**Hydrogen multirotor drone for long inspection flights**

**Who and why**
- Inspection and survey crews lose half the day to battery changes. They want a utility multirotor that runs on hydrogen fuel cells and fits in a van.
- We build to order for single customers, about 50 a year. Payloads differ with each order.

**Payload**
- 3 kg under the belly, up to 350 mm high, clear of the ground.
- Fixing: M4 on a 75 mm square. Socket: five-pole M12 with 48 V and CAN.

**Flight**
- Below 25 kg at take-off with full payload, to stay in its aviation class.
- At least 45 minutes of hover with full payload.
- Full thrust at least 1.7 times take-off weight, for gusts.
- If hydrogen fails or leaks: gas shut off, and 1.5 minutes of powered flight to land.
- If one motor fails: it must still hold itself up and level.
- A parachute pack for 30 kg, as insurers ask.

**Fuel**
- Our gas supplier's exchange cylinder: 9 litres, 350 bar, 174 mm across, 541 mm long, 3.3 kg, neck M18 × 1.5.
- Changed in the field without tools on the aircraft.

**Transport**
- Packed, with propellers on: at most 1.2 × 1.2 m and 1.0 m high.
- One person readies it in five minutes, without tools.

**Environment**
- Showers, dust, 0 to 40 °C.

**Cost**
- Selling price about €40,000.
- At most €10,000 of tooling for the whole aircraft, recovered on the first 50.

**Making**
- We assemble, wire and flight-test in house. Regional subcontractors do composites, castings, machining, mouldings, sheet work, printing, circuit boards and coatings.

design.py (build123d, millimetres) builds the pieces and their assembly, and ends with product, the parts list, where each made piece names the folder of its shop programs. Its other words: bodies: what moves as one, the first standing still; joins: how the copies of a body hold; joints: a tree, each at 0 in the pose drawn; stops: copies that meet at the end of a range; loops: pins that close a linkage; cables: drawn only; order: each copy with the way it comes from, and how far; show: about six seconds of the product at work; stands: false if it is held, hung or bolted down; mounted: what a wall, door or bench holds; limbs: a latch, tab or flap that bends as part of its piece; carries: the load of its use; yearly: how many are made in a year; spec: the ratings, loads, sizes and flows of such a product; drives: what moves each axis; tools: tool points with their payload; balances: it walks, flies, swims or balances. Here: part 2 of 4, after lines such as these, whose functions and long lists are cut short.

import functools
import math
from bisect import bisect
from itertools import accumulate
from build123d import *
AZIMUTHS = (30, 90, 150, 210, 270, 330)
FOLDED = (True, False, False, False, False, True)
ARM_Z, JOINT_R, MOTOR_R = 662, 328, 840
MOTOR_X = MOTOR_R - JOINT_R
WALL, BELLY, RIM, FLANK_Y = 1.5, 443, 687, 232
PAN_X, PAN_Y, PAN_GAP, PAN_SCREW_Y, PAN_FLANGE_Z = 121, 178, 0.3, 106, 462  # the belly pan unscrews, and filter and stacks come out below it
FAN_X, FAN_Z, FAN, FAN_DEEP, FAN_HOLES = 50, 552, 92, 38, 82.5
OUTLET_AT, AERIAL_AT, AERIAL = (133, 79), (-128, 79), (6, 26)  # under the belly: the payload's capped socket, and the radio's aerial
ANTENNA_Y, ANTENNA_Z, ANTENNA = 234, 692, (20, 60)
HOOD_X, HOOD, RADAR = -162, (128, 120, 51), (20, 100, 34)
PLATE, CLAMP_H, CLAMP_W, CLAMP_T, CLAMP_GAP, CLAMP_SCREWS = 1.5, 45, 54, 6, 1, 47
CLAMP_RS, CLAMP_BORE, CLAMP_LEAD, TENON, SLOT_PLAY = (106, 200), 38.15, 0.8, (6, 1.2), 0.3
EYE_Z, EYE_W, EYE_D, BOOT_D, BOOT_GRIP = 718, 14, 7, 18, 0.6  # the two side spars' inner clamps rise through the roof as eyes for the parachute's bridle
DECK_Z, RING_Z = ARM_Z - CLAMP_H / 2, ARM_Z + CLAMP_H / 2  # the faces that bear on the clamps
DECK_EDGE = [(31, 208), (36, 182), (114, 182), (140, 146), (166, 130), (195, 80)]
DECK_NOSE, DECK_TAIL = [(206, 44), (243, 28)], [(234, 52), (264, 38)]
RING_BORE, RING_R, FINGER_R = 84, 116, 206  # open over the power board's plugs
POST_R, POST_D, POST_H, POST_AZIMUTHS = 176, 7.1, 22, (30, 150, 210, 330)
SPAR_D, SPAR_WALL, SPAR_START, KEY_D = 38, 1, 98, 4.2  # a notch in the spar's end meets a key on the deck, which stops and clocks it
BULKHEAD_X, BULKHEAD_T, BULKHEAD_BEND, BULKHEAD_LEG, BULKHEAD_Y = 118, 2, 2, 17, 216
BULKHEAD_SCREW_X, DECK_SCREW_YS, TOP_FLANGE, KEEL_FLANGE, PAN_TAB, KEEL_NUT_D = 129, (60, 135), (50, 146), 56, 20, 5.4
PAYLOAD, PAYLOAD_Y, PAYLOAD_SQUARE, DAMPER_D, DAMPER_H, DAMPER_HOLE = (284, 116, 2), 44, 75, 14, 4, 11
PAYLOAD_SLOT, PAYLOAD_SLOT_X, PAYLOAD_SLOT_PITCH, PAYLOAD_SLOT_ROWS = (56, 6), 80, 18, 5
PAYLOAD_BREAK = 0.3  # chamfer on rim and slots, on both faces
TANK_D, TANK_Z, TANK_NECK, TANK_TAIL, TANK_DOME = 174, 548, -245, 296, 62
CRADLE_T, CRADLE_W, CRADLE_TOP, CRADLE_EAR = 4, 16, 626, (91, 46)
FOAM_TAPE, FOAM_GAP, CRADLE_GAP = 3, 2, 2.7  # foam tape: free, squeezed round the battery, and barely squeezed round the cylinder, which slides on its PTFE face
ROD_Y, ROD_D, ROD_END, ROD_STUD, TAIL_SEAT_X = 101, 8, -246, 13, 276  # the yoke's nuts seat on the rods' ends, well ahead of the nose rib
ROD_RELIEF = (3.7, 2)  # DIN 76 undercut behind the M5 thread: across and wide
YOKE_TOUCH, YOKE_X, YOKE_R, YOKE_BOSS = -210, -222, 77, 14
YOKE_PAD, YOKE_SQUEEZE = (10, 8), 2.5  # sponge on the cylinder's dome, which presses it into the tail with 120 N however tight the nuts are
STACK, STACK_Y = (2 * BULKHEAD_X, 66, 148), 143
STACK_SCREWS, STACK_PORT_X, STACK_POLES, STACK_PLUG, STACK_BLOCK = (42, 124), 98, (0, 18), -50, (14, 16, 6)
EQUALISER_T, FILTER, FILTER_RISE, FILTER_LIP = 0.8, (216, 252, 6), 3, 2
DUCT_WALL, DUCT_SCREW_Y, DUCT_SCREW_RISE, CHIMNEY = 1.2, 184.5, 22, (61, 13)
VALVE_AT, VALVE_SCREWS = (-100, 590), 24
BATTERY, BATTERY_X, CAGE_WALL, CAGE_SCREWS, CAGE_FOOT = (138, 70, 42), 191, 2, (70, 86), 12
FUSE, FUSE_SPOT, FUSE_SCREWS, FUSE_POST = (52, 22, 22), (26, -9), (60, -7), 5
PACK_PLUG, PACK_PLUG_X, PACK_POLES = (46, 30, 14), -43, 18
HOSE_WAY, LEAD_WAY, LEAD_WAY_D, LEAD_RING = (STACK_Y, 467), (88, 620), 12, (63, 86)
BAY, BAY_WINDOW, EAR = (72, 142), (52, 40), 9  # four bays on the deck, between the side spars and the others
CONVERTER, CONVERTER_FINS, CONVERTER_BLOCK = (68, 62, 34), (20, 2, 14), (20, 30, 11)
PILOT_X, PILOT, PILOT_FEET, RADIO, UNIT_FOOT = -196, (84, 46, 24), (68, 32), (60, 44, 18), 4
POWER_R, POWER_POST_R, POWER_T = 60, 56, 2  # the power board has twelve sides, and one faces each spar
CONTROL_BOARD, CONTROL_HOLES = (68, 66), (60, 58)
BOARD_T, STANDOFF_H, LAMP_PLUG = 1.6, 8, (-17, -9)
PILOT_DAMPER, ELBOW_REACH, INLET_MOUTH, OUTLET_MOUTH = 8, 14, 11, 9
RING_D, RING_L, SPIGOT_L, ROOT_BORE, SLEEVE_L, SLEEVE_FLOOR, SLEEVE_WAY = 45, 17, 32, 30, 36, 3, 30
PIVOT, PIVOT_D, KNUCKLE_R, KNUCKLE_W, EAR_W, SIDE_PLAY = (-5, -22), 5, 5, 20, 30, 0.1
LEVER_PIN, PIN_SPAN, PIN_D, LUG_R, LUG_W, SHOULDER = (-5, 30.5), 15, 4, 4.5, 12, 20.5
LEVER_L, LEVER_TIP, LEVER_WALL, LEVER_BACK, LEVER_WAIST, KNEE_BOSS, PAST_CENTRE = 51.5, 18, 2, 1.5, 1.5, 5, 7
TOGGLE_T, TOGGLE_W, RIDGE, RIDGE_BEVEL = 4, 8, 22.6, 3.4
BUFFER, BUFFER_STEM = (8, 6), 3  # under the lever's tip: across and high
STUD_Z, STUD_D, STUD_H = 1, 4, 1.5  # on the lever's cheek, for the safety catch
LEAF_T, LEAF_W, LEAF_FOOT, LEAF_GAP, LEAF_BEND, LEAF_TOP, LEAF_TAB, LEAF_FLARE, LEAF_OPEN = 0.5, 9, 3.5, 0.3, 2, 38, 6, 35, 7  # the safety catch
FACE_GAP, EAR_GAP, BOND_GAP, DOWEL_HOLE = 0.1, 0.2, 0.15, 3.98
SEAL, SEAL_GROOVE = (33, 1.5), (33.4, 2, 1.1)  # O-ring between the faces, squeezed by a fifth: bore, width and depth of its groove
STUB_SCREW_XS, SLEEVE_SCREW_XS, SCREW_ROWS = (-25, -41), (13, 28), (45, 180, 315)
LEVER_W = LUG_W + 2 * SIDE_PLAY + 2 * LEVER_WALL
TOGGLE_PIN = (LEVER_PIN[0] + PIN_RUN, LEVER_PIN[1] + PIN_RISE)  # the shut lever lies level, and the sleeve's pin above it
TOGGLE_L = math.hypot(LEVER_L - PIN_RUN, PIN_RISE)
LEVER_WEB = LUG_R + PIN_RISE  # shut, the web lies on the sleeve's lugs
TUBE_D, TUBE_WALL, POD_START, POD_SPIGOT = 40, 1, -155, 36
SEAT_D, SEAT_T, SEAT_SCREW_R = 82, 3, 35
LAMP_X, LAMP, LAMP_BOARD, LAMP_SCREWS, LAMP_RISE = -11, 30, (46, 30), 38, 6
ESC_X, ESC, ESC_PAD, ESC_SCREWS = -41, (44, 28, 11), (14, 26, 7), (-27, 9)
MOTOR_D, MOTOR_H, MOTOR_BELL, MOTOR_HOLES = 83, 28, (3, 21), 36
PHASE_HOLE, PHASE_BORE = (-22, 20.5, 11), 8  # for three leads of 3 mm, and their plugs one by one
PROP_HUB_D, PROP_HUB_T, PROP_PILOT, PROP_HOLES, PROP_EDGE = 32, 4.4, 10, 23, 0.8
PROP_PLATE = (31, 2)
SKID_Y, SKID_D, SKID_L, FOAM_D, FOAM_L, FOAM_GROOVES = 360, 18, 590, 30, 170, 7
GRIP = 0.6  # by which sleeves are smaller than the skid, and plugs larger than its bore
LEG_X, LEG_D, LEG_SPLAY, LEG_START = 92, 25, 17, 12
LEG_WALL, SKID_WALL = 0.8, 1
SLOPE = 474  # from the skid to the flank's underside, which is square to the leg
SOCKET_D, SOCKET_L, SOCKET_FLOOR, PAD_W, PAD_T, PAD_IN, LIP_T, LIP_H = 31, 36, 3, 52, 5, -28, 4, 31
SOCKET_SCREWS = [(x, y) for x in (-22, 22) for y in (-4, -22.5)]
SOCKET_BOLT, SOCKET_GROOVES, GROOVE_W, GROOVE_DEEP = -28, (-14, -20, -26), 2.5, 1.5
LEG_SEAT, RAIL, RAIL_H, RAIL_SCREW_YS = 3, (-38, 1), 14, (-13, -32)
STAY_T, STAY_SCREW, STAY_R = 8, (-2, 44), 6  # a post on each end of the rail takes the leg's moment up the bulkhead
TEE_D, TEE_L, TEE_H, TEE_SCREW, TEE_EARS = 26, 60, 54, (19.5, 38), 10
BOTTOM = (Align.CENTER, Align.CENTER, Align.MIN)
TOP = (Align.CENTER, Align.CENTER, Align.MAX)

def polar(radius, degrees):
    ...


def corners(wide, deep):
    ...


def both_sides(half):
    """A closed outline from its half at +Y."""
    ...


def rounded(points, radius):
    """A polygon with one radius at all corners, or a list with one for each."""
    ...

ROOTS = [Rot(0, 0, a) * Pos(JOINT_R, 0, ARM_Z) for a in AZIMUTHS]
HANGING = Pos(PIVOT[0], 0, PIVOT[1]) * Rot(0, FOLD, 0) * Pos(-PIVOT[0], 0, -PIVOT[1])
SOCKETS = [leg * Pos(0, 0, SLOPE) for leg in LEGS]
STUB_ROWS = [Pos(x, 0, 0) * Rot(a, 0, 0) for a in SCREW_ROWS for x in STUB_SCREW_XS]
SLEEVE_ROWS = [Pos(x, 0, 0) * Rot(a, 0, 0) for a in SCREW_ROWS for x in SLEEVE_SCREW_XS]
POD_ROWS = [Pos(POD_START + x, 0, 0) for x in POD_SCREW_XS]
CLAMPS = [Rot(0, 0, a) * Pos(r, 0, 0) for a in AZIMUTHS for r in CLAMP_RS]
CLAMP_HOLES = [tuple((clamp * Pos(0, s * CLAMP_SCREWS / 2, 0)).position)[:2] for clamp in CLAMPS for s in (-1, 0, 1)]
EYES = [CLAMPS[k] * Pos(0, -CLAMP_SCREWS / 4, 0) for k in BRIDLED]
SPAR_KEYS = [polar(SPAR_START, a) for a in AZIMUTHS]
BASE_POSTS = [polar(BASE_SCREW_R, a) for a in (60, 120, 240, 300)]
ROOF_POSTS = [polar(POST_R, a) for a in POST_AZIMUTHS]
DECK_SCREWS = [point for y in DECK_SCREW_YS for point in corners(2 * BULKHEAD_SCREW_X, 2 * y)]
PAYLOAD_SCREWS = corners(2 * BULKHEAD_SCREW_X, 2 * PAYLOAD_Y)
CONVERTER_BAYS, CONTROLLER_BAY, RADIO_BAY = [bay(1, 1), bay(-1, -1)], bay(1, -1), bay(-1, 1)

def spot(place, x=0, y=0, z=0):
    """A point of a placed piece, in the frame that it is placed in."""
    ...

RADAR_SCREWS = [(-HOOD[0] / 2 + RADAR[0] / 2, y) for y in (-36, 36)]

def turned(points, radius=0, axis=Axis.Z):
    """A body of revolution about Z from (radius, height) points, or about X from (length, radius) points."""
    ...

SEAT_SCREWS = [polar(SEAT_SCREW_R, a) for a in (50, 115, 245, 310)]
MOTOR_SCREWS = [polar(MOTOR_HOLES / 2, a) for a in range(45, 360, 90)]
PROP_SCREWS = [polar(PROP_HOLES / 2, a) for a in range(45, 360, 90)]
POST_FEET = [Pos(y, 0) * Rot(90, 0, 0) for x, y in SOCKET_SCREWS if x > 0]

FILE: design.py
def post_outline():
    """Across the rail, and up from its top; it stands clear of the fan duct."""
    (y, z), inner = STAY_SCREW, SOCKET_SCREWS[1][1] - 4.5
    return rounded([(inner, 0), (RAIL[1], 0), (y + STAY_R, z + STAY_R), (y - STAY_R + 1, z + STAY_R), (inner + 8, 17), (inner, 13)], [0, 0, 5, 5, 5, 3])


def make_rail_post():
    with BuildPart() as post:
        extrude(post_outline(), STAY_T / 2, both=True)
        with Locations(STAY_SCREW):
            Cylinder(2.5, STAY_T, mode=Mode.SUBTRACT)
        with Locations(*POST_FEET):
            Cylinder(2, 11, align=TOP, mode=Mode.SUBTRACT)
    return post.part


def tube(d, wall, start, end, holes=(), hole_d=0):
    """A tube along Z; holes are places whose own Z points out through its wall."""
    with BuildPart() as length:
        with BuildSketch(Plane.XY.offset(start)):
            Circle(d / 2)
            Circle(d / 2 - wall, mode=Mode.SUBTRACT)
        extrude(amount=end - start)
        if holes:
            with Locations(*holes):
                Cylinder(hole_d / 2, d, align=BOTTOM, mode=Mode.SUBTRACT)
    return length.part


ALONG_X = Rot(0, 90, 0)
LEG_END = SLOPE - SOCKET_FLOOR
LEG_HOLES = [Pos(0, 0, SLOPE + SOCKET_BOLT) * Rot(0, a, 0) for a in (90, -90)]
CROSS_BOLTS = [Pos(r - JOINT_R, 0, 0) * Rot(a, 0, 0) for r in CLAMP_RS for a in (0, 180)]
SPAR_HOLES = [ALONG_X.inverse() * row for row in STUB_ROWS + CROSS_BOLTS]
SPAR_NOTCH = ALONG_X.inverse() * Pos(SPAR_START - JOINT_R, 0, 0) * Rot(180, 0, 0)
ARM_HOLES = [ALONG_X.inverse() * row for row in SLEEVE_ROWS + [Pos(MOTOR_X, 0, 0) * row for row in POD_ROWS]]


def make_leg():
    return tube(LEG_D, LEG_WALL, LEG_START, LEG_END, LEG_HOLES, 4.1)


def make_skid():
    return tube(SKID_D, SKID_WALL, -SKID_L / 2, SKID_L / 2)


def make_tee():
    with BuildPart() as tee:
        with Locations(ALONG_X):
            Cylinder(TEE_D / 2, TEE_L)
        add(turned([(0, 0), (TEE_D / 2 - 1, 0), (SOCKET_D / 2, 14), (SOCKET_D / 2, TEE_H - 1), (SOCKET_D / 2 - 1, TEE_H), (0, TEE_H)]))
        with BuildSketch(Plane.XZ):
            with Locations((0, TEE_SCREW[1])):
                SlotCenterToCenter(2 * TEE_SCREW[0], 10)
        extrude(amount=TEE_EARS / 2, both=True)
        with Locations(ALONG_X):
            Cylinder(SKID_D / 2 + 0.1, TEE_L, mode=Mode.SUBTRACT)
        with Locations((0, 0, LEG_START)):
            Cylinder(LEG_D / 2, TEE_H, align=BOTTOM, mode=Mode.SUBTRACT)
        with Locations((0, 0, LEG_START + 8)):
            Box(TEE_L, 1.2, TEE_H, align=BOTTOM, mode=Mode.SUBTRACT)
        with Locations(*(Pos(x, 0, TEE_SCREW[1]) * Rot(90, 0, 0) for x in (-TEE_SCREW[0], TEE_SCREW[0]))):
            Cylinder(1.7, TEE_EARS, mode=Mode.SUBTRACT)
    return tee.part


def make_foam_sleeve():
    r, pitch = FOAM_D / 2, FOAM_L / (FOAM_GROOVES + 1)
    grooves = [(r - deep, k * pitch + z) for k in range(1, FOAM_GROOVES + 1) for deep, z in ((0, -3), (2, -1.8), (2, 1.8), (0, 3))]
    bore = (SKID_D - GRIP) / 2
    return turned([(bore, 0), (r - 1, 0), (r, 1.5), *grooves, (r, FOAM_L - 2), (r - 2, FOAM_L), (bore, FOAM_L)])


def make_skid_plug():
    shank = (SKID_D + GRIP) / 2 - SKID_WALL
    return turned([(0, 2.5), (SKID_D / 2, 2.5), (SKID_D / 2, 0), (shank, 0), (shank, -11), (5.5, -12), (5.5, 0), (0, 0)], [0, 1.5, 0, 0, 0, 0, 0, 0])


# ---- Fold
ACROSS = Rot(-90, 0, 0)  # turns a pin's Z along the fold's axis
EAR_TOP = PIVOT[1] + KNUCKLE_R
KEEL = PIVOT[1] - KNUCKLE_R
EAR_TIP = PIVOT[0] - KNUCKLE_R - 0.1
SPIGOT_D, SLEEVE_BORE = SPAR_D - 2 * SPAR_WALL - 2 * BOND_GAP, TUBE_D + BOND_GAP


def across(point, y=0):
    return Pos(point[0], y, point[1]) * ACROSS


def lug_side(pin, x0, x1):
    """A lug seen along its pin: round on top, and spreading to x0 and x1 on the shoulder."""
    with BuildSketch() as lug:
        with Locations(pin):
            Circle(LUG_R)
        feet, touch = [(x0, SHOULDER), (x1, SHOULDER)], []
        for sign, foot in zip((1, -1), feet):
            reach = math.dist(foot, pin)
            angle = math.degrees(math.atan2(foot[1] - pin[1], foot[0] - pin[0]) - sign * math.acos(LUG_R / reach))
            touch.append(tuple(p + q for p, q in zip(pin, polar(LUG_R, angle))))
        Polygon(*feet, touch[1], touch[0], align=None)
    return lug.sketch


def root_lug():
    return lug_side(LEVER_PIN, -RING_L, 0)


def knuckle_side():
    bottom = KEEL + EAR_GAP
    return rounded([(-RING_L, EAR_TOP), (-RING_L, -RING_D / 2 - 0.2), (PIVOT[0] - 2, bottom), (0, bottom), (0, EAR_TOP)], [0, 0, 4, KNUCKLE_R, 0])


def make_hinge_root():
    with BuildPart() as root:
        end = -RING_L - SPIGOT_L
        add(turned([(end, 0), (end, SPIGOT_D / 2 - 0.5), (end + 0.5, SPIGOT_D / 2), (-RING_L, SPIGOT_D / 2), (-RING_L, RING_D / 2), (0, RING_D / 2), (0, 0)], axis=Axis.X))
        with Locations((-RING_L / 2, 0, SHOULDER)):
            Box(RING_L, RING_D, 10, align=BOTTOM, mode=Mode.SUBTRACT)
        with Locations(*((-RING_L / 2, s * (KNUCKLE_W + RING_D) / 2, EAR_TOP + EAR_GAP) for s in (-1, 1))):
            Box(RING_L, RING_D, 10, align=TOP, mode=Mode.SUBTRACT)
        extrude(Plane.XZ * root_lug(), LUG_W / 2, both=True)
        extrude(Plane.XZ * knuckle_side(), KNUCKLE_W / 2, both=True)
        with Locations(ALONG_X):
            Cylinder(ROOT_BORE / 2, -2 * end, mode=Mode.SUBTRACT)
        split(bisect_by=Plane.YZ.offset(-FACE_GAP), keep=Keep.BOTTOM)
        with BuildSketch(Plane.YZ.offset(-FACE_GAP)):
            Circle(SEAL_GROOVE[0] / 2 + SEAL_GROOVE[1])
            Circle(SEAL_GROOVE[0] / 2, mode=Mode.SUBTRACT)
        extrude(amount=-SEAL_GROOVE[2], mode=Mode.SUBTRACT)
        for pin, d in ((PIVOT, PIVOT_D), (LEVER_PIN, PIN_D)):
            with Locations(across(pin)):
                Cylinder(d / 2, RING_D, mode=Mode.SUBTRACT)
        with Locations(*STUB_ROWS):
            Cylinder(1.5, SPAR_D / 2, align=BOTTOM, mode=Mode.SUBTRACT)
    return root.part


def sleeve_end():
    """The sleeve seen along the arm: a ring with a keel for the ears."""
    with BuildSketch() as end:
        Circle(RING_D / 2)
        Rectangle(EAR_W, -KEEL, align=(Align.CENTER, Align.MAX))
        fillet([v for v in end.vertices() if KEEL < v.Y < -10], 8.1)
    return end.sketch


def keel_side():
    points = [(EAR_TIP, EAR_TOP), (EAR_TIP, KEEL), (1, KEEL), (8, -RING_D / 2 - 0.2), (SLEEVE_L, -RING_D / 2 - 0.2), (SLEEVE_L, SHOULDER), (0, SHOULDER), (0, EAR_TOP)]
    return rounded(points, [KNUCKLE_R - 0.1, KNUCKLE_R - 0.1, 6, 6, 0, 0, 0, 0])


def make_hinge_sleeve():
    with BuildPart() as sleeve:
        extrude(Plane.YZ * sleeve_end(), SLEEVE_L)
        with Locations(*((0, s * (KNUCKLE_W / 2 + SIDE_PLAY + EAR_W / 2) / 2, KEEL) for s in (-1, 1))):
            Box(12, (EAR_W - KNUCKLE_W) / 2 - SIDE_PLAY, 2 * KNUCKLE_R, align=(Align.MAX, Align.CENTER, Align.MIN))
        with BuildPart(mode=Mode.INTERSECT):
            extrude(Plane.XZ * keel_side(), RING_D, both=True)
            with Locations((0, 0, SHOULDER)):
                Box(SLEEVE_L, LUG_W, RING_D / 2 - SHOULDER + 1, align=(Align.MIN, Align.CENTER, Align.MIN))
        with Locations((0, 0, SHOULDER)):
            Box(SLEEVE_L, LUG_W, RIDGE - SHOULDER, align=(Align.MIN, Align.CENTER, Align.MIN))
        extrude(Plane.XZ * sleeve_lug(), LUG_W / 2, both=True)
        slot = [(0, RIDGE - RIDGE_BEVEL), (RIDGE_BEVEL, RIDGE), (SLEEVE_L, RIDGE), (SLEEVE_L, RING_D), (0, RING_D)]
        extrude(Plane.XZ * rounded(slot, 0), TOGGLE_T / 2 + SIDE_PLAY, both=True, mode=Mode.SUBTRACT)
        with Locations(ALONG_X):
            Cylinder(SLEEVE_WAY / 2, SLEEVE_L, align=BOTTOM, mode=Mode.SUBTRACT)
        r = SLEEVE_BORE / 2
        add(turned([(SLEEVE_FLOOR, 0), (SLEEVE_FLOOR, r), (SLEEVE_L - 0.3, r), (SLEEVE_L, r + 0.3), (SLEEVE_L, 0)], axis=Axis.X), mode=Mode.SUBTRACT)
        for pin, d in ((PIVOT, PIVOT_D), (TOGGLE_PIN, DOWEL_HOLE)):
            with Locations(across(pin)):
                Cylinder(d / 2, RING_D, mode=Mode.SUBTRACT)
        with Locations(*SLEEVE_ROWS):
            Cylinder(1.5, RING_D / 2 + 1, align=BOTTOM, mode=Mode.SUBTRACT)
    return sleeve.part


def sleeve_lug():
    with BuildSketch() as side:
        add(lug_side(TOGGLE_PIN, 3, 20))
        with Locations((0, SHOULDER)):
            Rectangle(SLEEVE_L, RIDGE - SHOULDER, align=(Align.MIN, Align.MIN))
        fillet([v for v in side.vertices() if abs(v.Y - RIDGE) < 0.01 and 1 < v.X < SLEEVE_L - 1], 3.2)
    return side.sketch


def lever_side():
    """Slim between its two eyes, so that it passes over the root's shoulder."""
    top, eye, waist = LEVER_WEB + LEVER_BACK, -LUG_R, -LEVER_WAIST
    points = [(eye, eye), (4, eye), (8, waist), (LEVER_L - 8, waist), (LEVER_L - 4, eye), (LEVER_L + 4.5, eye), (LEVER_L + 5.5, LEVER_WEB), (LEVER_L + LEVER_TIP, LEVER_WEB), (LEVER_L + LEVER_TIP, top), (eye, top)]
    return rounded(points, [LUG_R, 4, 3.2, 3.2, 4, LUG_R, 3.2, 0.5, 0.5, 1.5])


def folded_knee():
    """The angle by which lever and link of a hanging arm are short of straight."""
    span = math.dist(LEVER_PIN, spot(HANGING, TOGGLE_PIN[0], 0, TOGGLE_PIN[1])[::2])
    return math.acos((span**2 - LEVER_L**2 - TOGGLE_L**2) / (2 * LEVER_L * TOGGLE_L))


STUD_AT = (SLEEVE_SCREW_XS[1] - LEVER_PIN[0], STUD_Z)
BUFFER_X = LEVER_L + ((TOGGLE_W + BUFFER[0]) / 2 - (LEVER_WEB - BUFFER[1] + BUFFER[0] / 2) * math.cos(folded_knee())) / math.sin(folded_knee())  # where it meets the link


def lever_channel():
    """Seen from below: wide for the lugs, and narrow at the knee, so that the link doesn't bend its pin."""
    with BuildSketch() as channel:
        with Locations((LEVER_L - KNEE_BOSS, 0)):
            RectangleRounded(LEVER_L + 10, LEVER_W - 2 * LEVER_WALL, 2, align=(Align.MAX, Align.CENTER))
        Rectangle(4 * LEVER_L, TOGGLE_T + 2 * SIDE_PLAY)
    return channel.sketch


def make_latch_lever():
    with BuildPart() as lever:
        extrude(Plane.XZ * lever_side(), LEVER_W / 2, both=True)
        extrude(Plane.XY.offset(LEVER_WEB) * lever_channel(), -20, mode=Mode.SUBTRACT)
        with Locations(across(STUD_AT, LEVER_W / 2)):
            Cylinder(STUD_D / 2, STUD_H, align=BOTTOM)
        with Locations(across((0, 0)), across((LEVER_L, 0))):
            Cylinder(PIN_D / 2, RING_D, mode=Mode.SUBTRACT)
        with Locations((BUFFER_X, 0, LEVER_WEB)):
            Cylinder(BUFFER_STEM / 2, 2 * LEVER_BACK, mode=Mode.SUBTRACT)
    return lever.part


def make_stay_buffer():
    (wide, high), stem = BUFFER, BUFFER_STEM / 2
    points = [(0, -high), (wide / 2, -high), (wide / 2, 0), (stem, 0), (stem, LEVER_BACK), (stem + 0.6, LEVER_BACK), (stem - 0.4, LEVER_BACK + 1.2), (0, LEVER_BACK + 1.2)]
    return turned(points, [0, wide / 2 - 0.01, 0, 0, 0, 0, 0, 0])


# The safety catch lies under one row of the sleeve's screws; its Z is theirs, and its leg runs toward -Y
LEAF_AT = Pos(SLEEVE_SCREW_XS[1], 0, 0) * Rot(SCREW_ROWS[2], 0, 0) * Pos(0, 0, RING_D / 2)
LEAF_RISE = 90 - (360 - SCREW_ROWS[2])
LEAF_KNEE = (spot(LEAF_AT)[1] - LEVER_W / 2 - LEAF_GAP) / math.sin(math.radians(LEAF_RISE))
LEAF_LEG = LEAF_TOP - spot(LEAF_AT, y=-LEAF_KNEE)[2]
LEAF_WINDOW = (STUD_D + 0.6, STUD_D + 1.6)
LEAF_WINDOW_UP = LEVER_PIN[1] + STUD_Z + STUD_D / 2 + 0.2 - LEAF_WINDOW[1] / 2 - spot(LEAF_AT, y=-LEAF_KNEE)[2]  # along the leg, to its middle
LEAF_HOLES = [(x - SLEEVE_SCREW_XS[1], 0) for x in SLEEVE_SCREW_XS]


def leaf_foot():
    with BuildSketch() as foot:
        with Locations(((LEAF_HOLES[0][0] - LEAF_FOOT + LEAF_W / 2) / 2, 0)):
            Rectangle(LEAF_W / 2 + LEAF_FOOT - LEAF_HOLES[0][0], 2 * LEAF_FOOT)
        fillet(foot.vertices().group_by(Axis.X)[0], 3)
    return foot.sketch


def make_safety_catch():
    """The lever's stud rides down its flared tab and drops into its window; a thumb draws the tab aside to let it out."""
    turns, line = (0, LEAF_RISE, LEAF_RISE + LEAF_FLARE), [Vector(0, 0)]
    for long, turn in zip((LEAF_KNEE, LEAF_LEG, LEAF_TAB), turns):
        line.append(line[-1] + Vector(polar(long, 180 - turn)))
    ups = [0, LEAF_RISE / 2, LEAF_RISE + LEAF_FLARE / 2, turns[2]]
    face = [p + Vector(polar(LEAF_T / math.cos(math.radians(bend / 2)), 90 - up)) for p, up, bend in zip(line, ups, (0, LEAF_RISE, LEAF_FLARE, 0))]
    side = rounded([tuple(p)[:2] for p in line + face[::-1]], [0, LEAF_BEND + LEAF_T, LEAF_BEND + LEAF_T, 0, 0, LEAF_BEND, LEAF_BEND, 0])
    with BuildPart() as leaf:
        extrude(leaf_foot(), LEAF_T)
        extrude(Plane.YZ * side, LEAF_W / 2, both=True)
        with Locations(*LEAF_HOLES):
            Cylinder(1.6, 2, mode=Mode.SUBTRACT)
        with BuildSketch(Plane(Pos(0, -LEAF_KNEE) * Rot(-LEAF_RISE, 0, 0) * Pos(0, -LEAF_WINDOW_UP))):
            RectangleRounded(*LEAF_WINDOW, 1)
        extrude(amount=1, both=True, mode=Mode.SUBTRACT)
    return leaf.part


TOGGLE_HOLES = [(0, PIN_D + 0.05), (TOGGLE_L, PIN_D)]


def toggle_outline():
    with BuildSketch() as outline:
        with Locations((TOGGLE_L / 2, 0)):
            SlotCenterToCenter(TOGGLE_L, TOGGLE_W)
    return outline.sketch


def make_toggle_link():
    with BuildPart() as link:
        extrude(toggle_outline(), TOGGLE_T)
        for x, d in TOGGLE_HOLES:
            with Locations((x, 0)):
                Cylinder(d / 2, TOGGLE_T, align=BOTTOM, mode=Mode.SUBTRACT)
    return link.part


def pin_profile(d, grip, groove, clip):
    """A headed pin from under its head, with a groove for a DIN 6799 clip."""
    r, start, end = d / 2 - 0.02, -grip - 0.1, -grip - 0.15 - clip
    return [(0, 1.5), (d / 2 + 1, 1.5), (d / 2 + 1.5, 1), (d / 2 + 1.5, 0), (r, 0), (r, start), (groove / 2, start), (groove / 2, end), (r, end), (r, end - 0.8), (r - 0.4, end - 1.2), (0, end - 1.2)]


PIVOT_PIN, LATCH_PIN = (PIVOT_D, EAR_W, 4, 0.7), (PIN_D, LEVER_W, 3.2, 0.6)


def make_pivot_pin():
    return turned(pin_profile(*PIVOT_PIN))


def make_latch_pin():
    return turned(pin_profile(*LATCH_PIN))


def latch(folded):
    """Where lever and toggle link lie in the root's frame, shut past centre or drawn open by the hanging arm."""
    a, b = LEVER_PIN, tuple(spot(HANGING if folded else Pos(), TOGGLE_PIN[0], 0, TOGGLE_PIN[1])[::2])
    span = math.dist(a, b)
    spread = math.degrees(math.acos((LEVER_L**2 + span**2 - TOGGLE_L**2) / (2 * LEVER_L * span)))
    angle = math.degrees(math.atan2(b[1] - a[1], b[0] - a[0])) + (spread if folded else -spread)
    c = [p + q for p, q in zip(a, polar(LEVER_L, angle))]
    return Pos(a[0], 0, a[1]) * Rot(0, -angle, 0), Pos(b[0], 0, b[1]) * Rot(0, -math.degrees(math.atan2(c[1] - b[1], c[0] - b[0])), 0)


LEVERS = [root * latch(down)[0] for root, down in zip(ROOTS, FOLDED)]
TOGGLES = [root * latch(down)[1] for root, down in zip(ROOTS, FOLDED)]
SPAR_ENDS, ARM_ENDS = (SPAR_START - JOINT_R, -RING_L), (SLEEVE_FLOOR, MOTOR_X + POD_START)


def make_spar():
    with BuildPart() as spar:
        add(tube(SPAR_D, SPAR_WALL, *SPAR_ENDS, SPAR_HOLES, 3.1))
        with Locations(SPAR_NOTCH):
            Cylinder(KEY_D / 2 + 0.05, SPAR_D, align=BOTTOM, mode=Mode.SUBTRACT)
    return spar.part


def make_arm_tube():
    return tube(TUBE_D, TUBE_WALL, *ARM_ENDS, ARM_HOLES, 3.1)


ESC_HOLES = [(ESC_SCREWS[0], s * ESC_SCREWS[1]) for s in (-1, 1)]


def make_motor_seat():
    with BuildPart() as seat:
        with BuildSketch():
            Circle(SEAT_D / 2)
            Circle(9, mode=Mode.SUBTRACT)
            with Locations(*MOTOR_SCREWS):
                Circle(2.25, mode=Mode.SUBTRACT)
            with Locations(*SEAT_SCREWS, *ESC_HOLES):
                Circle(1.7, mode=Mode.SUBTRACT)
            with Locations(PHASE_HOLE[:2]):
                Circle(PHASE_HOLE[2] / 2, mode=Mode.SUBTRACT)
        extrude(amount=SEAT_T)
    return seat.part


def make_prop_plate():
    with BuildPart() as plate:
        with BuildSketch():
            Circle(PROP_PLATE[0] / 2)
            Circle(PROP_PILOT / 2, mode=Mode.SUBTRACT)
            with Locations(*PROP_SCREWS):
                Circle(1.6, mode=Mode.SUBTRACT)
        extrude(amount=PROP_PLATE[1])
    return plate.part


# ---- Frame
def clamp_outline(bore, eye=False):
    """A collar about the spar's axis, slit on one side, that stands with two tenons in the deck; its middle bolt goes through the spar and takes the shear."""
    with BuildSketch() as collar:
        RectangleRounded(CLAMP_W, CLAMP_H, 1)
        with Locations(*((s * CLAMP_SCREWS / 4, -CLAMP_H / 2) for s in (1, -1))):
            Rectangle(*TENON, align=(Align.CENTER, Align.MAX))
        if eye:
            with Locations((-CLAMP_SCREWS / 4, EYE_Z - ARM_Z)):
                Rectangle(EYE_W, EYE_Z - RING_Z, align=(Align.CENTER, Align.MAX))
                Circle(EYE_W / 2)
        Circle(bore / 2, mode=Mode.SUBTRACT)
        Rectangle(CLAMP_W, CLAMP_GAP, align=(Align.MIN, Align.CENTER), mode=Mode.SUBTRACT)
    return collar.sketch


def clamp_body(eye):
    """The spar comes in from +Z."""
    r, top = CLAMP_BORE / 2, CLAMP_T / 2
    with BuildPart() as clamp:
        extrude(clamp_outline(CLAMP_BORE, eye), top, both=True)
        add(turned([(0, top), (r + CLAMP_LEAD, top), (r, top - CLAMP_LEAD), (0, top - CLAMP_LEAD)]), mode=Mode.SUBTRACT)
        with Locations(*(Pos(s * CLAMP_SCREWS / 2, 0) * ACROSS for s in (-1, 0, 1))):
            Cylinder(1.7, CLAMP_H, mode=Mode.SUBTRACT)
        if eye:
            with Locations(*(Pos(-CLAMP_SCREWS / 4, EYE_Z - ARM_Z) * Rot(a, 0, 0) * Pos(0, 0, top) for a in (0, 180))):
                CounterSinkHole(EYE_D / 2, EYE_D / 2 + 1, counter_sink_angle=90)
    return clamp.part


def make_spar_clamp():
    return clamp_body(False)


def make_bridle_clamp():
    return clamp_body(True)


def on_deck(place, points):
    return [tuple(spot(place, *point)[:2]) for point in points]


def ears(size):
    return [(0, s * (size[1] + EAR) / 2) for s in (1, -1)]


PILOT_AT = Pos(PILOT_X, 0, DECK_Z)
POWER_POSTS = [polar(POWER_POST_R, a) for a in range(45, 360, 90)]
CONTROL_POSTS = on_deck(CONTROLLER_BAY, corners(*CONTROL_HOLES))
UNIT_SCREWS = [p for place in CONVERTER_BAYS for p in on_deck(place, ears(CONVERTER))] + on_deck(RADIO_BAY, ears(RADIO))
PILOT_POSTS = on_deck(PILOT_AT, corners(*PILOT_FEET))
CAGE_HOLES = [(BATTERY_X + x, y) for x, y in corners(*CAGE_SCREWS)]
UNIT_NUTS = UNIT_SCREWS + PILOT_POSTS + CAGE_HOLES


def flat(place):
    return Pos(0, 0, -place.position.Z) * place


def make_deck():
    with BuildSketch() as lead_ways:
        Circle(LEAD_RING[1])
        Circle(LEAD_RING[0], mode=Mode.SUBTRACT)
        for angle in (45, 135):
            Rectangle(2 * RING_R, 12, rotation=angle, mode=Mode.SUBTRACT)
        fillet(lead_ways.vertices(), 4)
    with BuildPart() as deck:
        with BuildSketch():
            add(rounded(both_sides([*((-x, y) for x, y in reversed(DECK_EDGE + DECK_NOSE)), *DECK_EDGE, *DECK_TAIL]), 6))
            for points, d in ((CLAMP_HOLES + POWER_POSTS + CONTROL_POSTS + SPAR_KEYS + UNIT_NUTS, 4.2), (DECK_SCREWS, 4.5)):
                with Locations(*points):
                    Circle(d / 2, mode=Mode.SUBTRACT)
            with Locations(*(clamp * Pos(0, s * CLAMP_SCREWS / 4) for clamp in CLAMPS for s in (1, -1))):
                Rectangle(CLAMP_T + SLOT_PLAY, TENON[0] + SLOT_PLAY, mode=Mode.SUBTRACT)
            with Locations(*(flat(place) * Pos(CONVERTER[0] / 2, 0) for place in CONVERTER_BAYS)):
                RectangleRounded(30, CHIMNEY[0] + 3, 2, align=(Align.MIN, Align.CENTER), mode=Mode.SUBTRACT)
            # Windows: under the power board and round it for the leads from below, under each spar, and under each unit
            Circle(POWER_POST_R - 6, mode=Mode.SUBTRACT)
            add(lead_ways.sketch, mode=Mode.SUBTRACT)
            with PolarLocations(sum(CLAMP_RS) / 2, 2, 90):
                RectangleRounded(74, 48, 8, mode=Mode.SUBTRACT)
            with Locations(*(Rot(0, 0, a) * Pos(172, 0) for a in POST_AZIMUTHS)):
                RectangleRounded(36, 42, 8, mode=Mode.SUBTRACT)
            with Locations(*(flat(place) for place in (*CONVERTER_BAYS, CONTROLLER_BAY, RADIO_BAY))):
                RectangleRounded(*BAY_WINDOW, 6, mode=Mode.SUBTRACT)
            for x, size in ((BATTERY_X - 32, (54, 56)), (BATTERY_X + 32, (54, 56)), (PILOT_X, (54, 56)), (PILOT_X + 58, (34, 70))):
                with Locations((x, 0)):
                    RectangleRounded(*size, 8, mode=Mode.SUBTRACT)
        extrude(amount=PLATE)
    return deck.part


CAGE_H = BATTERY[2] + FOAM_GAP + CAGE_WALL
FUSE_HOLES = [(s * FUSE_SCREWS[0] / 2, FUSE_SCREWS[1]) for s in (1, -1)]
PAD_XS = (-CAGE_SCREWS[0] / 2, CAGE_SCREWS[0] / 2)


def make_battery_cage():
    """Holds the buffer battery down on the deck, lets the air round it, and carries main fuse and plug; all come out together through the hatch."""
    long, wide, high = BATTERY
    posts = [(FUSE_SPOT[0] + x, FUSE_SPOT[1] + y, CAGE_H + FUSE_POST) for x, y in FUSE_HOLES]
    with BuildPart() as cage:
        add(boxed((long + 2 * (FOAM_GAP + CAGE_WALL), wide + 2 * (FOAM_GAP + CAGE_WALL), CAGE_H), 8))
        with Locations(*corners(*CAGE_SCREWS)):
            Cylinder(4.8, CAGE_FOOT, align=BOTTOM)
            Cylinder(1.7, CAGE_FOOT, align=BOTTOM, mode=Mode.SUBTRACT)
        add(boxed((long + 2 * FOAM_GAP, wide + 2 * FOAM_GAP, CAGE_H - CAGE_WALL), 6), mode=Mode.SUBTRACT)
        for plane, y, across in ((Plane.XY, 12, wide - 32), (Plane.XZ, high / 2, high - 12)):
            with BuildSketch(plane):
                with Locations((0, y)):
                    RectangleRounded(52, across, 5)
                with Locations((-53, y), (53, y)):
                    RectangleRounded(18, across, 5)
            extrude(amount=wide, both=True, mode=Mode.SUBTRACT)
        with BuildSketch(Plane.YZ):
            with Locations((0, high / 2)):
                RectangleRounded(wide - 20, high - 12, 5)
        extrude(amount=long, both=True, mode=Mode.SUBTRACT)
        with Locations((PAD_XS[0], 0, CAGE_H)):
            Box(14, PACK_PLUG[1] - 10, FUSE_POST + 1, align=BOTTOM)
        with Locations(*posts):
            Cylinder(4, FUSE_POST, align=TOP)
            Cylinder(1.15, FUSE_POST + CAGE_WALL, align=TOP, mode=Mode.SUBTRACT)
    return cage.part


def make_battery_band():
    with BuildPart() as band:
        with BuildSketch():
            RectangleRounded(BATTERY[0] + 2 * FOAM_GAP, BATTERY[1] + 2 * FOAM_GAP, 6)
            offset(amount=-FOAM_TAPE, mode=Mode.SUBTRACT)
        extrude(amount=6)
    return band.part


def make_top_ring():
    with BuildPart() as ring:
        with BuildSketch():
            Circle(RING_R)
            with PolarLocations(FINGER_R / 2, 6, AZIMUTHS[0]):
                RectangleRounded(FINGER_R, CLAMP_W + 1, 4)
            Circle(RING_BORE, mode=Mode.SUBTRACT)
            with PolarLocations(143, 6, AZIMUTHS[0]):
                RectangleRounded(42, 30, 8, mode=Mode.SUBTRACT)
            with Locations(*EYES):
                Rectangle(CLAMP_T + SLOT_PLAY, EYE_W + SLOT_PLAY, mode=Mode.SUBTRACT)
            for points, d in ((CLAMP_HOLES, 3.4), (BASE_POSTS + ROOF_POSTS, POST_D)):
                with Locations(*points):
                    Circle(d / 2, mode=Mode.SUBTRACT)
        extrude(amount=PLATE)
    return ring.part


RAIL_SCREWS = [tuple(spot(SOCKETS[0], 0, y, LEG_SEAT + RAIL_H / 2)[1:]) for y in RAIL_SCREW_YS]
STACK_HOLES = [(STACK_Y + y, FAN_Z + z) for y, z in corners(*STACK_SCREWS)]
STAY_HOLE = tuple(spot(SOCKETS[0], 0, STAY_SCREW[0], LEG_SEAT + RAIL_H + STAY_SCREW[1])[1:])
DUCT_HOLES = [(DUCT_SCREW_Y, FAN_Z + s * DUCT_SCREW_RISE) for s in (1, -1)]
CRADLE_HOLES = [(CRADLE_EAR[0], TANK_Z - CRADLE_EAR[1])]
VALVE_HOLES = [(VALVE_AT[0], VALVE_AT[1] + s * VALVE_SCREWS / 2) for s in (1, -1)]
WEB_LOW, WEB_HIGH = BELLY + WALL, DECK_Z - PLATE  # the flanges' outer faces
BEND_OUT = BULKHEAD_BEND + BULKHEAD_T


def mirrored(points):
    return [(s * y, z) for y, z in points for s in (1, -1)]

def bulkhead_web():
    """The flat of the bulkhead between its bends, across (Y) and up (Z), with an opening for the cylinder's cradle."""
    low, high = WEB_LOW + BEND_OUT, WEB_HIGH - BEND_OUT
    slope = [tuple(spot(SOCKETS[0], 0, y, LEG_SEAT + 0.3)[1:]) for y in (-82, -4)]
    half = [(slope[0][0], low), slope[1], (BULKHEAD_Y, FAN_Z - 50), (BULKHEAD_Y - 18, FAN_Z + 4), (DUCT_SCREW_Y + 7, FAN_Z + 28), (STACK_Y + 29, high - 14), (TOP_FLANGE[1], high)]
    with BuildSketch() as web:
        add(rounded([*half, *((-y, z) for y, z in reversed(half))], 0))
        with Locations((0, TANK_Z)):
            Circle(TANK_D / 2 + CRADLE_T + 0.2, mode=Mode.SUBTRACT)
        with Locations((0, high)):
            Rectangle(2 * TOP_FLANGE[0], 40, mode=Mode.SUBTRACT)
        for points, d in ((RAIL_SCREWS + STACK_HOLES, 4.5), (DUCT_HOLES + CRADLE_HOLES + VALVE_HOLES, 3.4), ([(ROD_Y, TANK_Z), STAY_HOLE], 5.5),
                          ([(DUCT_SCREW_Y, FAN_Z)], 15), ([HOSE_WAY, LEAD_WAY], LEAD_WAY_D)):
            with Locations(*mirrored(points)):
                Circle(d / 2, mode=Mode.SUBTRACT)
        with Locations(*mirrored([(STACK_Y - 2, FAN_Z + 2)])):
            RectangleRounded(44, 96, 14, mode=Mode.SUBTRACT)
        with Locations(*mirrored([(98, 474)])):
            SlotOverall(42, 22, mode=Mode.SUBTRACT)
    return web.sketch


# Each flange's spans along Y, and its nuts
KEEL_SPANS = [(-KEEL_FLANGE, KEEL_FLANGE), *((y - PAN_TAB / 2, y + PAN_TAB / 2) for y in (PAN_SCREW_Y, -PAN_SCREW_Y))]
FLANGES = [(WEB_LOW, 1, KEEL_SPANS, (PAYLOAD_Y, PAN_SCREW_Y)), (WEB_HIGH, -1, [TOP_FLANGE, (-TOP_FLANGE[1], -TOP_FLANGE[0])], DECK_SCREW_YS)]


def make_bulkhead():
    """Its web stands at X = 0 to its thickness; the flanges point to +X."""
    with BuildPart() as bulkhead:
        extrude(Plane.YZ * bulkhead_web(), BULKHEAD_T, dir=(1, 0, 0))
        for z, up, spans, ys in FLANGES:
            with BuildSketch(mode=Mode.PRIVATE) as section:
                with Locations((BEND_OUT, z + up * BEND_OUT)):
                    Circle(BEND_OUT)
                    Circle(BULKHEAD_BEND, mode=Mode.SUBTRACT)
                with Locations((BEND_OUT / 2, z + up * BEND_OUT / 2)):
                    Rectangle(BEND_OUT, BEND_OUT, mode=Mode.INTERSECT)
                with Locations(((BEND_OUT + BULKHEAD_LEG) / 2, z + up * BULKHEAD_T / 2)):
                    Rectangle(BULKHEAD_LEG - BEND_OUT, BULKHEAD_T)
            for y0, y1 in spans:
                extrude(Plane.XZ.offset(-y0) * section.sketch, y1 - y0, dir=(0, 1, 0))
            with Locations(*((BULKHEAD_SCREW_X - BULKHEAD_X, s * y, z) for y in ys for s in (1, -1))):
                Cylinder(KEEL_NUT_D / 2, 2 * BULKHEAD_T, mode=Mode.SUBTRACT)
    return bulkhead.part


def make_cradle():
    """Lines the bulkhead's opening; about the cylinder's axis, with its collar on the bulkhead's inner face."""
    r = TANK_D / 2
    with BuildPart() as cradle:
        add(turned([(-CRADLE_W / 2, r + CRADLE_GAP), (CRADLE_W / 2, r + CRADLE_GAP), (CRADLE_W / 2, r + CRADLE_T),
                    (0, r + CRADLE_T), (0, r + CRADLE_T + 4), (-2, r + CRADLE_T + 4), (-2, r + CRADLE_T), (-CRADLE_W / 2, r + CRADLE_T)], axis=Axis.X))
        for y, z in mirrored(CRADLE_HOLES):
            with BuildSketch(Plane.YZ):
                SlotCenterPoint((y * 0.965, (z - TANK_Z) * 0.965), (y, z - TANK_Z), 9)
                with Locations((y, z - TANK_Z)):
                    Circle(1.15, mode=Mode.SUBTRACT)
            extrude(amount=-CRADLE_W / 2)
        with Locations((0, 0, CRADLE_TOP - TANK_Z)):
            Box(2 * CRADLE_W, TANK_D, 30, align=BOTTOM, mode=Mode.SUBTRACT)
    return cradle.part


def make_cradle_pad():
    r = TANK_D / 2 + CRADLE_GAP
    with BuildPart() as pad:
        add(turned([(1 - CRADLE_W / 2, r), (CRADLE_W / 2 - 1, r), (CRADLE_W / 2 - 1, r - FOAM_TAPE), (1 - CRADLE_W / 2, r - FOAM_TAPE)], axis=Axis.X))
        with Locations((0, 0, CRADLE_TOP - TANK_Z - 2)):
            Box(2 * CRADLE_W, TANK_D, 30, align=BOTTOM, mode=Mode.SUBTRACT)
    return pad.part


def rod_profile():
    """From the bulkhead's outer face toward the nose, with M5 studs at both ends."""
    r, long, (neck, wide) = ROD_D / 2, -BULKHEAD_X - BULKHEAD_T - ROD_END, ROD_RELIEF
    return [(0, -10), (2, -10), (2.5, -9.5), (2.5, 0), (r, 0), (r, long), (neck / 2, long), (neck / 2, long + wide), (2.5, long + wide),
            (2.5, long + ROD_STUD - 0.5), (2, long + ROD_STUD), (0, long + ROD_STUD)]


def make_tie_rod():
    return turned(rod_profile())


def on_dome(out, along):
    """A point (X, radius) beside the ring in which the yoke's pad touches the cylinder's front dome."""
    x = YOKE_TOUCH - (TANK_NECK + 14 + TANK_DOME)
    r = TANK_D / 2 * math.sqrt(1 - (x / TANK_DOME) ** 2)
    normal = Vector(x / TANK_DOME**2, r / (TANK_D / 2) ** 2).normalized()
    return YOKE_TOUCH + out * normal.X + along * normal.Y, r + out * normal.Y - along * normal.X


def make_yoke():
    """A ring over the front dome, with a ribbed boss on each rod. The rod's shoulder stands in the boss's mouth and takes the nut."""
    inner, outer = (on_dome(YOKE_PAD[1] - YOKE_SQUEEZE, s * (YOKE_PAD[0] / 2 + 1)) for s in (-1, 1))
    with BuildPart() as yoke:
        add(turned([inner, outer, (outer[0], YOKE_R), (YOKE_X, YOKE_R), (YOKE_X, inner[1])], axis=Axis.X))
        for s in (1, -1):
            web = [(outer[0], s * (YOKE_R - 2)), (outer[0], s * ROD_Y), (ROD_END + 12, s * ROD_Y), (YOKE_X, s * (YOKE_R - 2))]
            extrude(rounded(web, 0), 3, both=True)
            with Locations(Pos(ROD_END, s * ROD_Y) * ALONG_X):
                Cylinder(YOKE_BOSS / 2, outer[0] - ROD_END, align=BOTTOM)
                Cylinder(ROD_D / 2 + 0.25, outer[0] - ROD_END, align=BOTTOM, mode=Mode.SUBTRACT)
    return yoke.part


def make_yoke_pad():
    half = YOKE_PAD[0] / 2
    return turned([on_dome(out, along) for out, along in ((-YOKE_SQUEEZE, -half), (-YOKE_SQUEEZE, half), (YOKE_PAD[1] - YOKE_SQUEEZE, half), (YOKE_PAD[1] - YOKE_SQUEEZE, -half))], axis=Axis.X)


DUCT_Y = (STACK_Y + STACK[1] / 2, FLANK_Y - WALL - FAN_DEEP)


def duct_ends(points):
    return [Pos(s * BULKHEAD_X, y - DUCT_Y[0], z - FAN_Z) * Rot(0, 90 * s, 0) for s in (1, -1) for y, z in points]


def make_duct():
    """From the stack's face at Y = 0 to the fans. Its chimney draws 5 L/s through the converter's fins, which also airs the bay under the roof."""
    deep, top = DUCT_Y[1] - DUCT_Y[0], DECK_Z + CONVERTER[2] - FAN_Z
    fans = [Pos(x, deep) * ACROSS for x in (-FAN_X, FAN_X)]
    with BuildPart() as duct:
        for inward, mode in ((0, Mode.ADD), (DUCT_WALL, Mode.SUBTRACT)):
            side = [(0, STACK[2] / 2 - 8 - 1.5 * inward), (deep - inward, FAN / 2 + 2 - 0.4 * inward)]
            extrude(Plane.YZ * rounded(both_sides(side), 0), BULKHEAD_X - inward, both=True, mode=mode)
            with Locations((BAY[0], 0.5 + CHIMNEY[1] / 2, top - inward)):
                Box(CHIMNEY[0] - 2 * inward, CHIMNEY[1] - 2 * inward, top - FAN / 2 - 2, align=TOP, mode=mode)
        with Locations((BAY[0], 0, top - DUCT_WALL)):
            Box(CHIMNEY[0] - 2 * DUCT_WALL, CHIMNEY[1], CONVERTER_FINS[2], align=TOP, mode=Mode.SUBTRACT)
        with Locations(*(fan * Pos(*hole) for fan in fans for hole in corners(FAN_HOLES, FAN_HOLES))):
            Cylinder(4.5, 8, align=TOP)
            Cylinder(2.5, 8, align=TOP, mode=Mode.SUBTRACT)
        with Locations(*fans):
            Cylinder(FAN / 2 - 1.5, 4, mode=Mode.SUBTRACT)
        with Locations(*duct_ends(DUCT_HOLES)):
            Cylinder(3.8, 9, align=TOP)
            Cylinder(1.15, 9, align=TOP, mode=Mode.SUBTRACT)
        with Locations(*duct_ends([(DUCT_SCREW_Y, FAN_Z)])):  # the purge blows in at the aft end; the other draws air from the nose
            Cylinder(4.5, 4, align=TOP)
            Cylinder(2.6, 4, align=TOP, mode=Mode.SUBTRACT)
    return duct.part


EQUALISER_HOLES = corners(STACK[0] - 10, STACK[2] - 30)


def make_equaliser():
    """Slotted sheet that evens the air over the stack's intake: the slots widen away from the belly."""
    with BuildPart() as sheet:
        with BuildSketch():
            RectangleRounded(STACK[0] - 2, STACK[2] - 8, 3)
            for row in range(8):
                with Locations(*((x, 16 * (row - 3.5)) for x in (-78, -26, 26, 78))):
                    SlotOverall(47, 10 + row / 2, mode=Mode.SUBTRACT)
            with Locations(*EQUALISER_HOLES):
                Circle(1.7, mode=Mode.SUBTRACT)
        extrude(amount=EQUALISER_T)
    return sheet.part


def make_filter():
    with BuildPart() as pad:
        with BuildSketch():
            RectangleRounded(*FILTER[:2], 5)
        extrude(amount=FILTER[2])
    return pad.part


PAYLOAD_SLOTS = GridLocations(2 * PAYLOAD_SLOT_X, PAYLOAD_SLOT_PITCH, 2, PAYLOAD_SLOT_ROWS).locations


def payload_outline():
    with BuildSketch() as outline:
        RectangleRounded(*PAYLOAD[:2], 5)
        with Locations(*PAYLOAD_SCREWS):
            Circle(DAMPER_HOLE / 2, mode=Mode.SUBTRACT)
        with Locations(*corners(PAYLOAD_SQUARE, PAYLOAD_SQUARE)):  # the payload is screwed from below into M4 press nuts
            Circle(KEEL_NUT_D / 2, mode=Mode.SUBTRACT)
        with Locations(*PAYLOAD_SLOTS):
            SlotOverall(*PAYLOAD_SLOT, mode=Mode.SUBTRACT)
    return outline.sketch


def make_payload_plate():
    """The round holes keep their square edges: dampers and press nuts fill them."""
    with BuildPart() as plate:
        extrude(payload_outline(), PAYLOAD[2])
        chamfer([edge for edge in plate.edges().filter_by(Plane.XY) if not edge.is_closed], PAYLOAD_BREAK)
    return plate.part


def bare_board(size, holes, d):
    with BuildPart() as board:
        with BuildSketch():
            Rectangle(*size)
            with Locations(*holes):
                Circle(d / 2, mode=Mode.SUBTRACT)
        extrude(amount=BOARD_T)
    return board.part


POWER_EDGE = [polar(POWER_R / math.cos(math.radians(15)), a) for a in range(15, 360, 30)]


def make_power_board():
    with BuildPart() as board:
        with BuildSketch():
            Polygon(*POWER_EDGE, align=None)
            with Locations(*POWER_POSTS):
                Circle(1.6, mode=Mode.SUBTRACT)
        extrude(amount=POWER_T)
    return board.part


def make_control_board():
    return bare_board(CONTROL_BOARD, corners(*CONTROL_HOLES), 3.2)


def make_lamp_board():
    return bare_board(LAMP_BOARD, [(-LAMP_SCREWS / 2, 0), (LAMP_SCREWS / 2, 0)], 2.2)


# ---- Bought units
@functools.cache
def make_cylinder():
    r, nose = TANK_D / 2, TANK_NECK + 14
    with BuildPart() as tank:
        with BuildSketch():
            with Locations((nose + TANK_DOME, 0), (TANK_TAIL - TANK_DOME, 0)):
                Ellipse(TANK_DOME, r)
            with Locations((nose + TANK_DOME, 0)):
                Rectangle(TANK_TAIL - nose - 2 * TANK_DOME, TANK_D, align=(Align.MIN, Align.CENTER))
            with Locations((TANK_NECK, 0)):
                Rectangle(30, 40, align=(Align.MIN, Align.CENTER))
                Rectangle(24, 18, align=(Align.MIN, Align.CENTER), mode=Mode.SUBTRACT)  # neck M18 x 1.5
            split(bisect_by=Plane.XZ)
        revolve(axis=Axis.X)
    return tank.part


def tapped(d, places, depth):
    """The tapped holes of a bought unit; each place's Z points out of its hole."""
    pitch = {3: 0.5, 4: 0.7, 5: 0.8, 8: 1, 10: 1}[d]
    return [{"male": False, "d": d, "pitch": pitch, "from": spot(p), "to": spot(p, z=-depth)} for p in places]


def drilled(shape, threads):
    with BuildPart() as unit:
        add(shape)
        add([Solid.make_cylinder(t["d"] / 2, math.dist(t["from"], t["to"]), Plane(t["from"], z_dir=Vector(t["to"]) - Vector(t["from"]))) for t in threads], mode=Mode.SUBTRACT)
    return unit.part


DOWN = Rot(180, 0, 0)
STATOR_THREADS = tapped(4, [Pos(x, y) * DOWN for x, y in MOTOR_SCREWS], 7)
ROTOR_THREADS = tapped(3, [Pos(x, y, MOTOR_H) for x, y in PROP_SCREWS], 8.5)


def make_motor_stator():
    """Base, bearing tube and 24 wound teeth."""
    with BuildPart() as stator:
        add(turned([(8.5, 0), (23, 0), (23, 8), (27, 8), (27, 14), (13, 14), (13, 17), (8.5, 17)]))
        with BuildSketch(Plane.XY.offset(6)):
            Circle(28)
            with PolarLocations(32, 24):
                Rectangle(10, 6)
            Circle(26, mode=Mode.SUBTRACT)
        extrude(amount=11)
    return drilled(stator.part, STATOR_THREADS)


def make_motor_rotor():
    """Bell with its magnet ring and cooling slots, hub and shaft."""
    r, (low, high) = MOTOR_D / 2, MOTOR_BELL
    with BuildPart() as rotor:
        add(turned([(0, 1), (8.45, 1), (8.45, 17.5), (15.5, 17.5), (15.5, high - 1), (r - 4, high - 3), (r - 4, low), (r, low), (r, high - 2), (r - 1.5, high - 0.5),
                    (15.5, high + 2), (15.5, MOTOR_H), (PROP_PILOT / 2 - 0.03, MOTOR_H), (PROP_PILOT / 2 - 0.03, MOTOR_H + 5), (0, MOTOR_H + 5)]))
        with Locations((0, 0, high - 4)):
            with PolarLocations(26.5, 6):
                Cylinder(9.5, 8, align=BOTTOM, mode=Mode.SUBTRACT)
        with Locations((0, 0, low)):
            with PolarLocations(r - 2, 24):
                Box(6, 4.5, 2.2, align=BOTTOM, mode=Mode.SUBTRACT)
    return drilled(rotor.part, ROTOR_THREADS)


ESC_THREADS = tapped(3, [Pos(x, y) for x, y in ESC_HOLES], 6)


def make_esc():
    """Potted drive, which hangs under the motor seat by its heat-sink block."""
    with BuildPart() as esc:
        with Locations((ESC_SCREWS[0], 0)):
            Box(*ESC_PAD, align=TOP)
        with BuildSketch(Plane.XY.offset(-ESC_PAD[2])):
            with Locations((ESC_X, 0)):
                RectangleRounded(*ESC[:2], 4)
        extrude(amount=-ESC[2])
    return drilled(esc.part, ESC_THREADS)


FAN_HUB = 38


def make_fan_frame():
    """Its outlet face, with struts and finger guard, is at Z = 0, and the frame lies below."""
    with BuildPart() as frame:
        with BuildSketch():
            RectangleRounded(FAN, FAN, 5)
            Circle(FAN / 2 - 1.5, mode=Mode.SUBTRACT)
            with Locations(*corners(FAN_HOLES, FAN_HOLES)):
                Circle(2.2, mode=Mode.SUBTRACT)
        extrude(amount=-FAN_DEEP)
        with BuildSketch():
            for r in (36, 27.5):
                Circle(r + 0.6)
                Circle(r - 0.6, mode=Mode.SUBTRACT)
            Circle(FAN_HUB / 2)
            for angle in (0, 60, 120):
                Rectangle(FAN - 2, 3.5, rotation=angle)
        extrude(amount=-3)
        Cylinder(6, FAN_DEEP - 5, align=TOP)
    return frame.part


def make_fan_impeller():
    with BuildPart() as impeller:
        add(turned([(0, 1 - FAN_DEEP), (FAN_HUB / 2, 1 - FAN_DEEP), (FAN_HUB / 2, -4), (6.05, -4), (6.05, 4.9 - FAN_DEEP), (0, 4.9 - FAN_DEEP)]))
        with Locations(*(Rot(0, 0, 360 * k / 7) * Pos(29, 0, -FAN_DEEP / 2 - 2) * Rot(55, 0, 0) for k in range(7))):
            Box(28, 30, 1.2)
        Cylinder(FAN / 2 - 2.5, FAN_DEEP, align=TOP, mode=Mode.INTERSECT)
    return impeller.part


def stack_ends(points):
    return [Pos(s * BULKHEAD_X, y - STACK_Y, z - FAN_Z) * Rot(0, 90 * s, 0) for s in (1, -1) for y, z in points]


EQUALISER_AT = Pos(0, -STACK[1] / 2, 0) * Rot(90, 0, 0)
STACK_PORTS = [Pos(s * STACK_PORT_X, 0, -STACK[2] / 2) * DOWN for s in (-1, 1)]
STACK_THREADS = tapped(4, stack_ends(STACK_HOLES), 8) + tapped(10, STACK_PORTS, 8) + tapped(3, [EQUALISER_AT * Pos(*p) for p in EQUALISER_HOLES], 7)


def make_stack():
    """Open-cathode cells between two end plates; the air crosses it along Y, and its two gas ports are underneath."""
    long, deep, high = STACK
    with BuildPart() as stack:
        Box(long, deep, high)
        with Locations((0, -deep / 2, 0), (0, deep / 2, 0)):
            Box(long - 22, 8, high - 22, mode=Mode.SUBTRACT)
        with GridLocations(14, 1, 15, 1):
            Box(3, deep, high - 26, mode=Mode.SUBTRACT)
        with Locations(*((x, STACK_BLOCK[1] - deep / 2, high / 2) for x in (*STACK_POLES, STACK_PLUG))):
            Box(*STACK_BLOCK, align=BOTTOM)
    return drilled(stack.part, STACK_THREADS)


def stud(d, long):
    return [{"male": True, "d": d, "pitch": 1.5 if d > 14 else 1, "from": [0, 0, 0], "to": [0, 0, -long]}]


def fine_nut(d, high):
    return [{"male": False, "d": d, "pitch": 1, "from": [0, 0, 0], "to": [0, 0, high]}]


def elbow(hose, stud_d, stud_l, mouth_z):
    """Swivelling push-in elbow; its mouth points to +X."""
    r = hose / 2 + 2.5
    with BuildPart() as fitting:
        Cylinder(stud_d / 2, stud_l, align=TOP)
        with BuildSketch():
            RegularPolygon(r + 2, 6)
        extrude(amount=mouth_z - r - 1.5)
        Cylinder(r + 0.5, mouth_z + r + 0.5, align=BOTTOM)
        with Locations(Pos(0, 0, mouth_z) * ALONG_X):
            Cylinder(r, ELBOW_REACH, align=BOTTOM)
            Cylinder(hose / 2, ELBOW_REACH, align=BOTTOM, mode=Mode.SUBTRACT)
        Cylinder(hose / 3, 2 * mouth_z - 2, mode=Mode.SUBTRACT)
    return fitting.part


def make_purge_valve():
    return turned([(0, -7), (5, -7), (5, 0), (8, 0), (8, 4), (9.5, 4), (9.5, 20), (3, 20), (3, 24), (0, 24)])


VALVE_THREADS = tapped(3, [Pos(0, s * VALVE_SCREWS / 2) * DOWN for s in (1, -1)], 7)


def make_supply_valve():
    with BuildPart() as valve:
        Box(20, 34, 20, align=BOTTOM)
        with Locations((0, 0, 20)):
            Cylinder(9, 14, align=BOTTOM)
    return drilled(valve.part, VALVE_THREADS)


def make_regulator():
    """On the cylinder's neck, M18 x 1.5, with solenoid, hand wheel, gauge, relief and outlet; its Z points to the nose."""
    with BuildPart() as regulator:
        add(turned([(0, -20), (9, -20), (9, 0), (21, 0), (21, 34), (6, 34), (6, 38), (16, 38), (16, 48), (0, 48)], [0, 0, 0, 0, 3, 0, 0, 2, 2, 0]))
        with Locations(Pos(0, 0, 18) * ALONG_X):
            Cylinder(5, 30, align=BOTTOM)
            with Locations((0, 0, 26)):
                Cylinder(13, 12, align=BOTTOM)
            Cylinder(11, 44, align=TOP)
        with Locations(Pos(0, 0, 18) * ACROSS):
            Cylinder(7, 64)
    return regulator.part


def boxed(size, radius, threads=()):
    with BuildPart() as unit:
        Box(*size, align=BOTTOM)
        fillet(unit.edges().filter_by(Axis.Z), radius)
    return drilled(unit.part, threads) if threads else unit.part


RADAR_THREADS = tapped(3, [Pos(0, y, RADAR[2]) for x, y in RADAR_SCREWS], 7)
BOBBIN_THREADS = [*tapped(3, [Pos(0, 0, PILOT_DAMPER)], 4), {"male": True, "d": 3, "pitch": 0.5, "from": [0, 0, 0], "to": [0, 0, -4]}]


def footed(size):
    """A case that is screwed down from above, by an ear on each side."""
    with BuildPart() as case:
        add(boxed(size, 3))
        add(boxed((12, size[1] + 2 * EAR - 1, UNIT_FOOT), 3))
        with Locations(*ears(size)):
            Cylinder(1.7, 2 * UNIT_FOOT, mode=Mode.SUBTRACT)
    return case.part


def make_converter():
    """Air passes along X through the closed fins on top; the stack's leads go to the block underneath."""
    count, wide, high = CONVERTER_FINS
    with BuildPart() as converter:
        add(footed(CONVERTER))
        Box(*CONVERTER_BLOCK, align=TOP)
        with Locations((0, 0, CONVERTER[2] - DUCT_WALL)):
            with GridLocations(1, wide + 0.8, 1, count):
                Box(CONVERTER[0], wide, high, align=TOP, mode=Mode.SUBTRACT)
    return converter.part


def make_fuse_holder():
    """Covered holder for a bolt-down MIDI fuse, M5 studs 30 apart, with a foot at each end."""
    with BuildPart() as holder:
        add(boxed(FUSE, 3))
        with Locations((0, FUSE_SCREWS[1])):
            add(boxed((FUSE_SCREWS[0] + 8, 8, 3), 3))
        with Locations(*FUSE_HOLES):
            Cylinder(1.7, 6, mode=Mode.SUBTRACT)
    return holder.part


def make_pack_plug():
    """Both halves, mated; the one at -X is pulled off by its waist."""
    with BuildPart() as plug:
        add(boxed(PACK_PLUG, 2))
        with Locations(*((-PACK_PLUG[0] / 4, s * (PACK_PLUG[1] / 2 + 8)) for s in (1, -1))):
            Cylinder(10, PACK_PLUG[2], align=BOTTOM, mode=Mode.SUBTRACT)
    return plug.part


def make_bobbin():
    return turned([(0, -4), (1.5, -4), (1.5, 0), (4, 0), (4, PILOT_DAMPER), (1.5, PILOT_DAMPER), (1.5, PILOT_DAMPER - 4), (0, PILOT_DAMPER - 4)])


def make_flight_controller():
    """Carrier with the inertial cube on top and a foot at each corner."""
    with BuildPart() as pilot:
        add(boxed((PILOT[0], PILOT[1], 3), 4))
        Box(PILOT_FEET[0] - 10, PILOT[1], 14, align=BOTTOM)
        Box(38, 38, PILOT[2], align=BOTTOM)
        with Locations(*corners(*PILOT_FEET)):
            Cylinder(1.7, 6, mode=Mode.SUBTRACT)
    return pilot.part


def make_antenna():
    r, high = ANTENNA[0] / 2, ANTENNA[1]
    return turned([(0, -7), (4, -7), (4, 0), (r, 0), (r, high), (0, high)], [0, 0, 0, 0, 2, 0])


def make_aerial():
    r, long = AERIAL[0] / 2, AERIAL[1]
    return turned([(0, -9), (r, -9), (r, 0), (r + 1.5, 0), (r + 1.5, 7), (r - 0.5, 9), (r - 1, long), (0, long)], [0, 0, 0, 0, 0, 0, 1.5, 0])


def make_payload_socket():
    """Panel socket with its flat screw cap on."""
    return turned([(0, -16), (6, -16), (6, 0), (8, 0), (8, 2), (12, 2), (12, 5), (0, 5)], [0, 0, 0, 0, 0, 0, 1.5, 0])
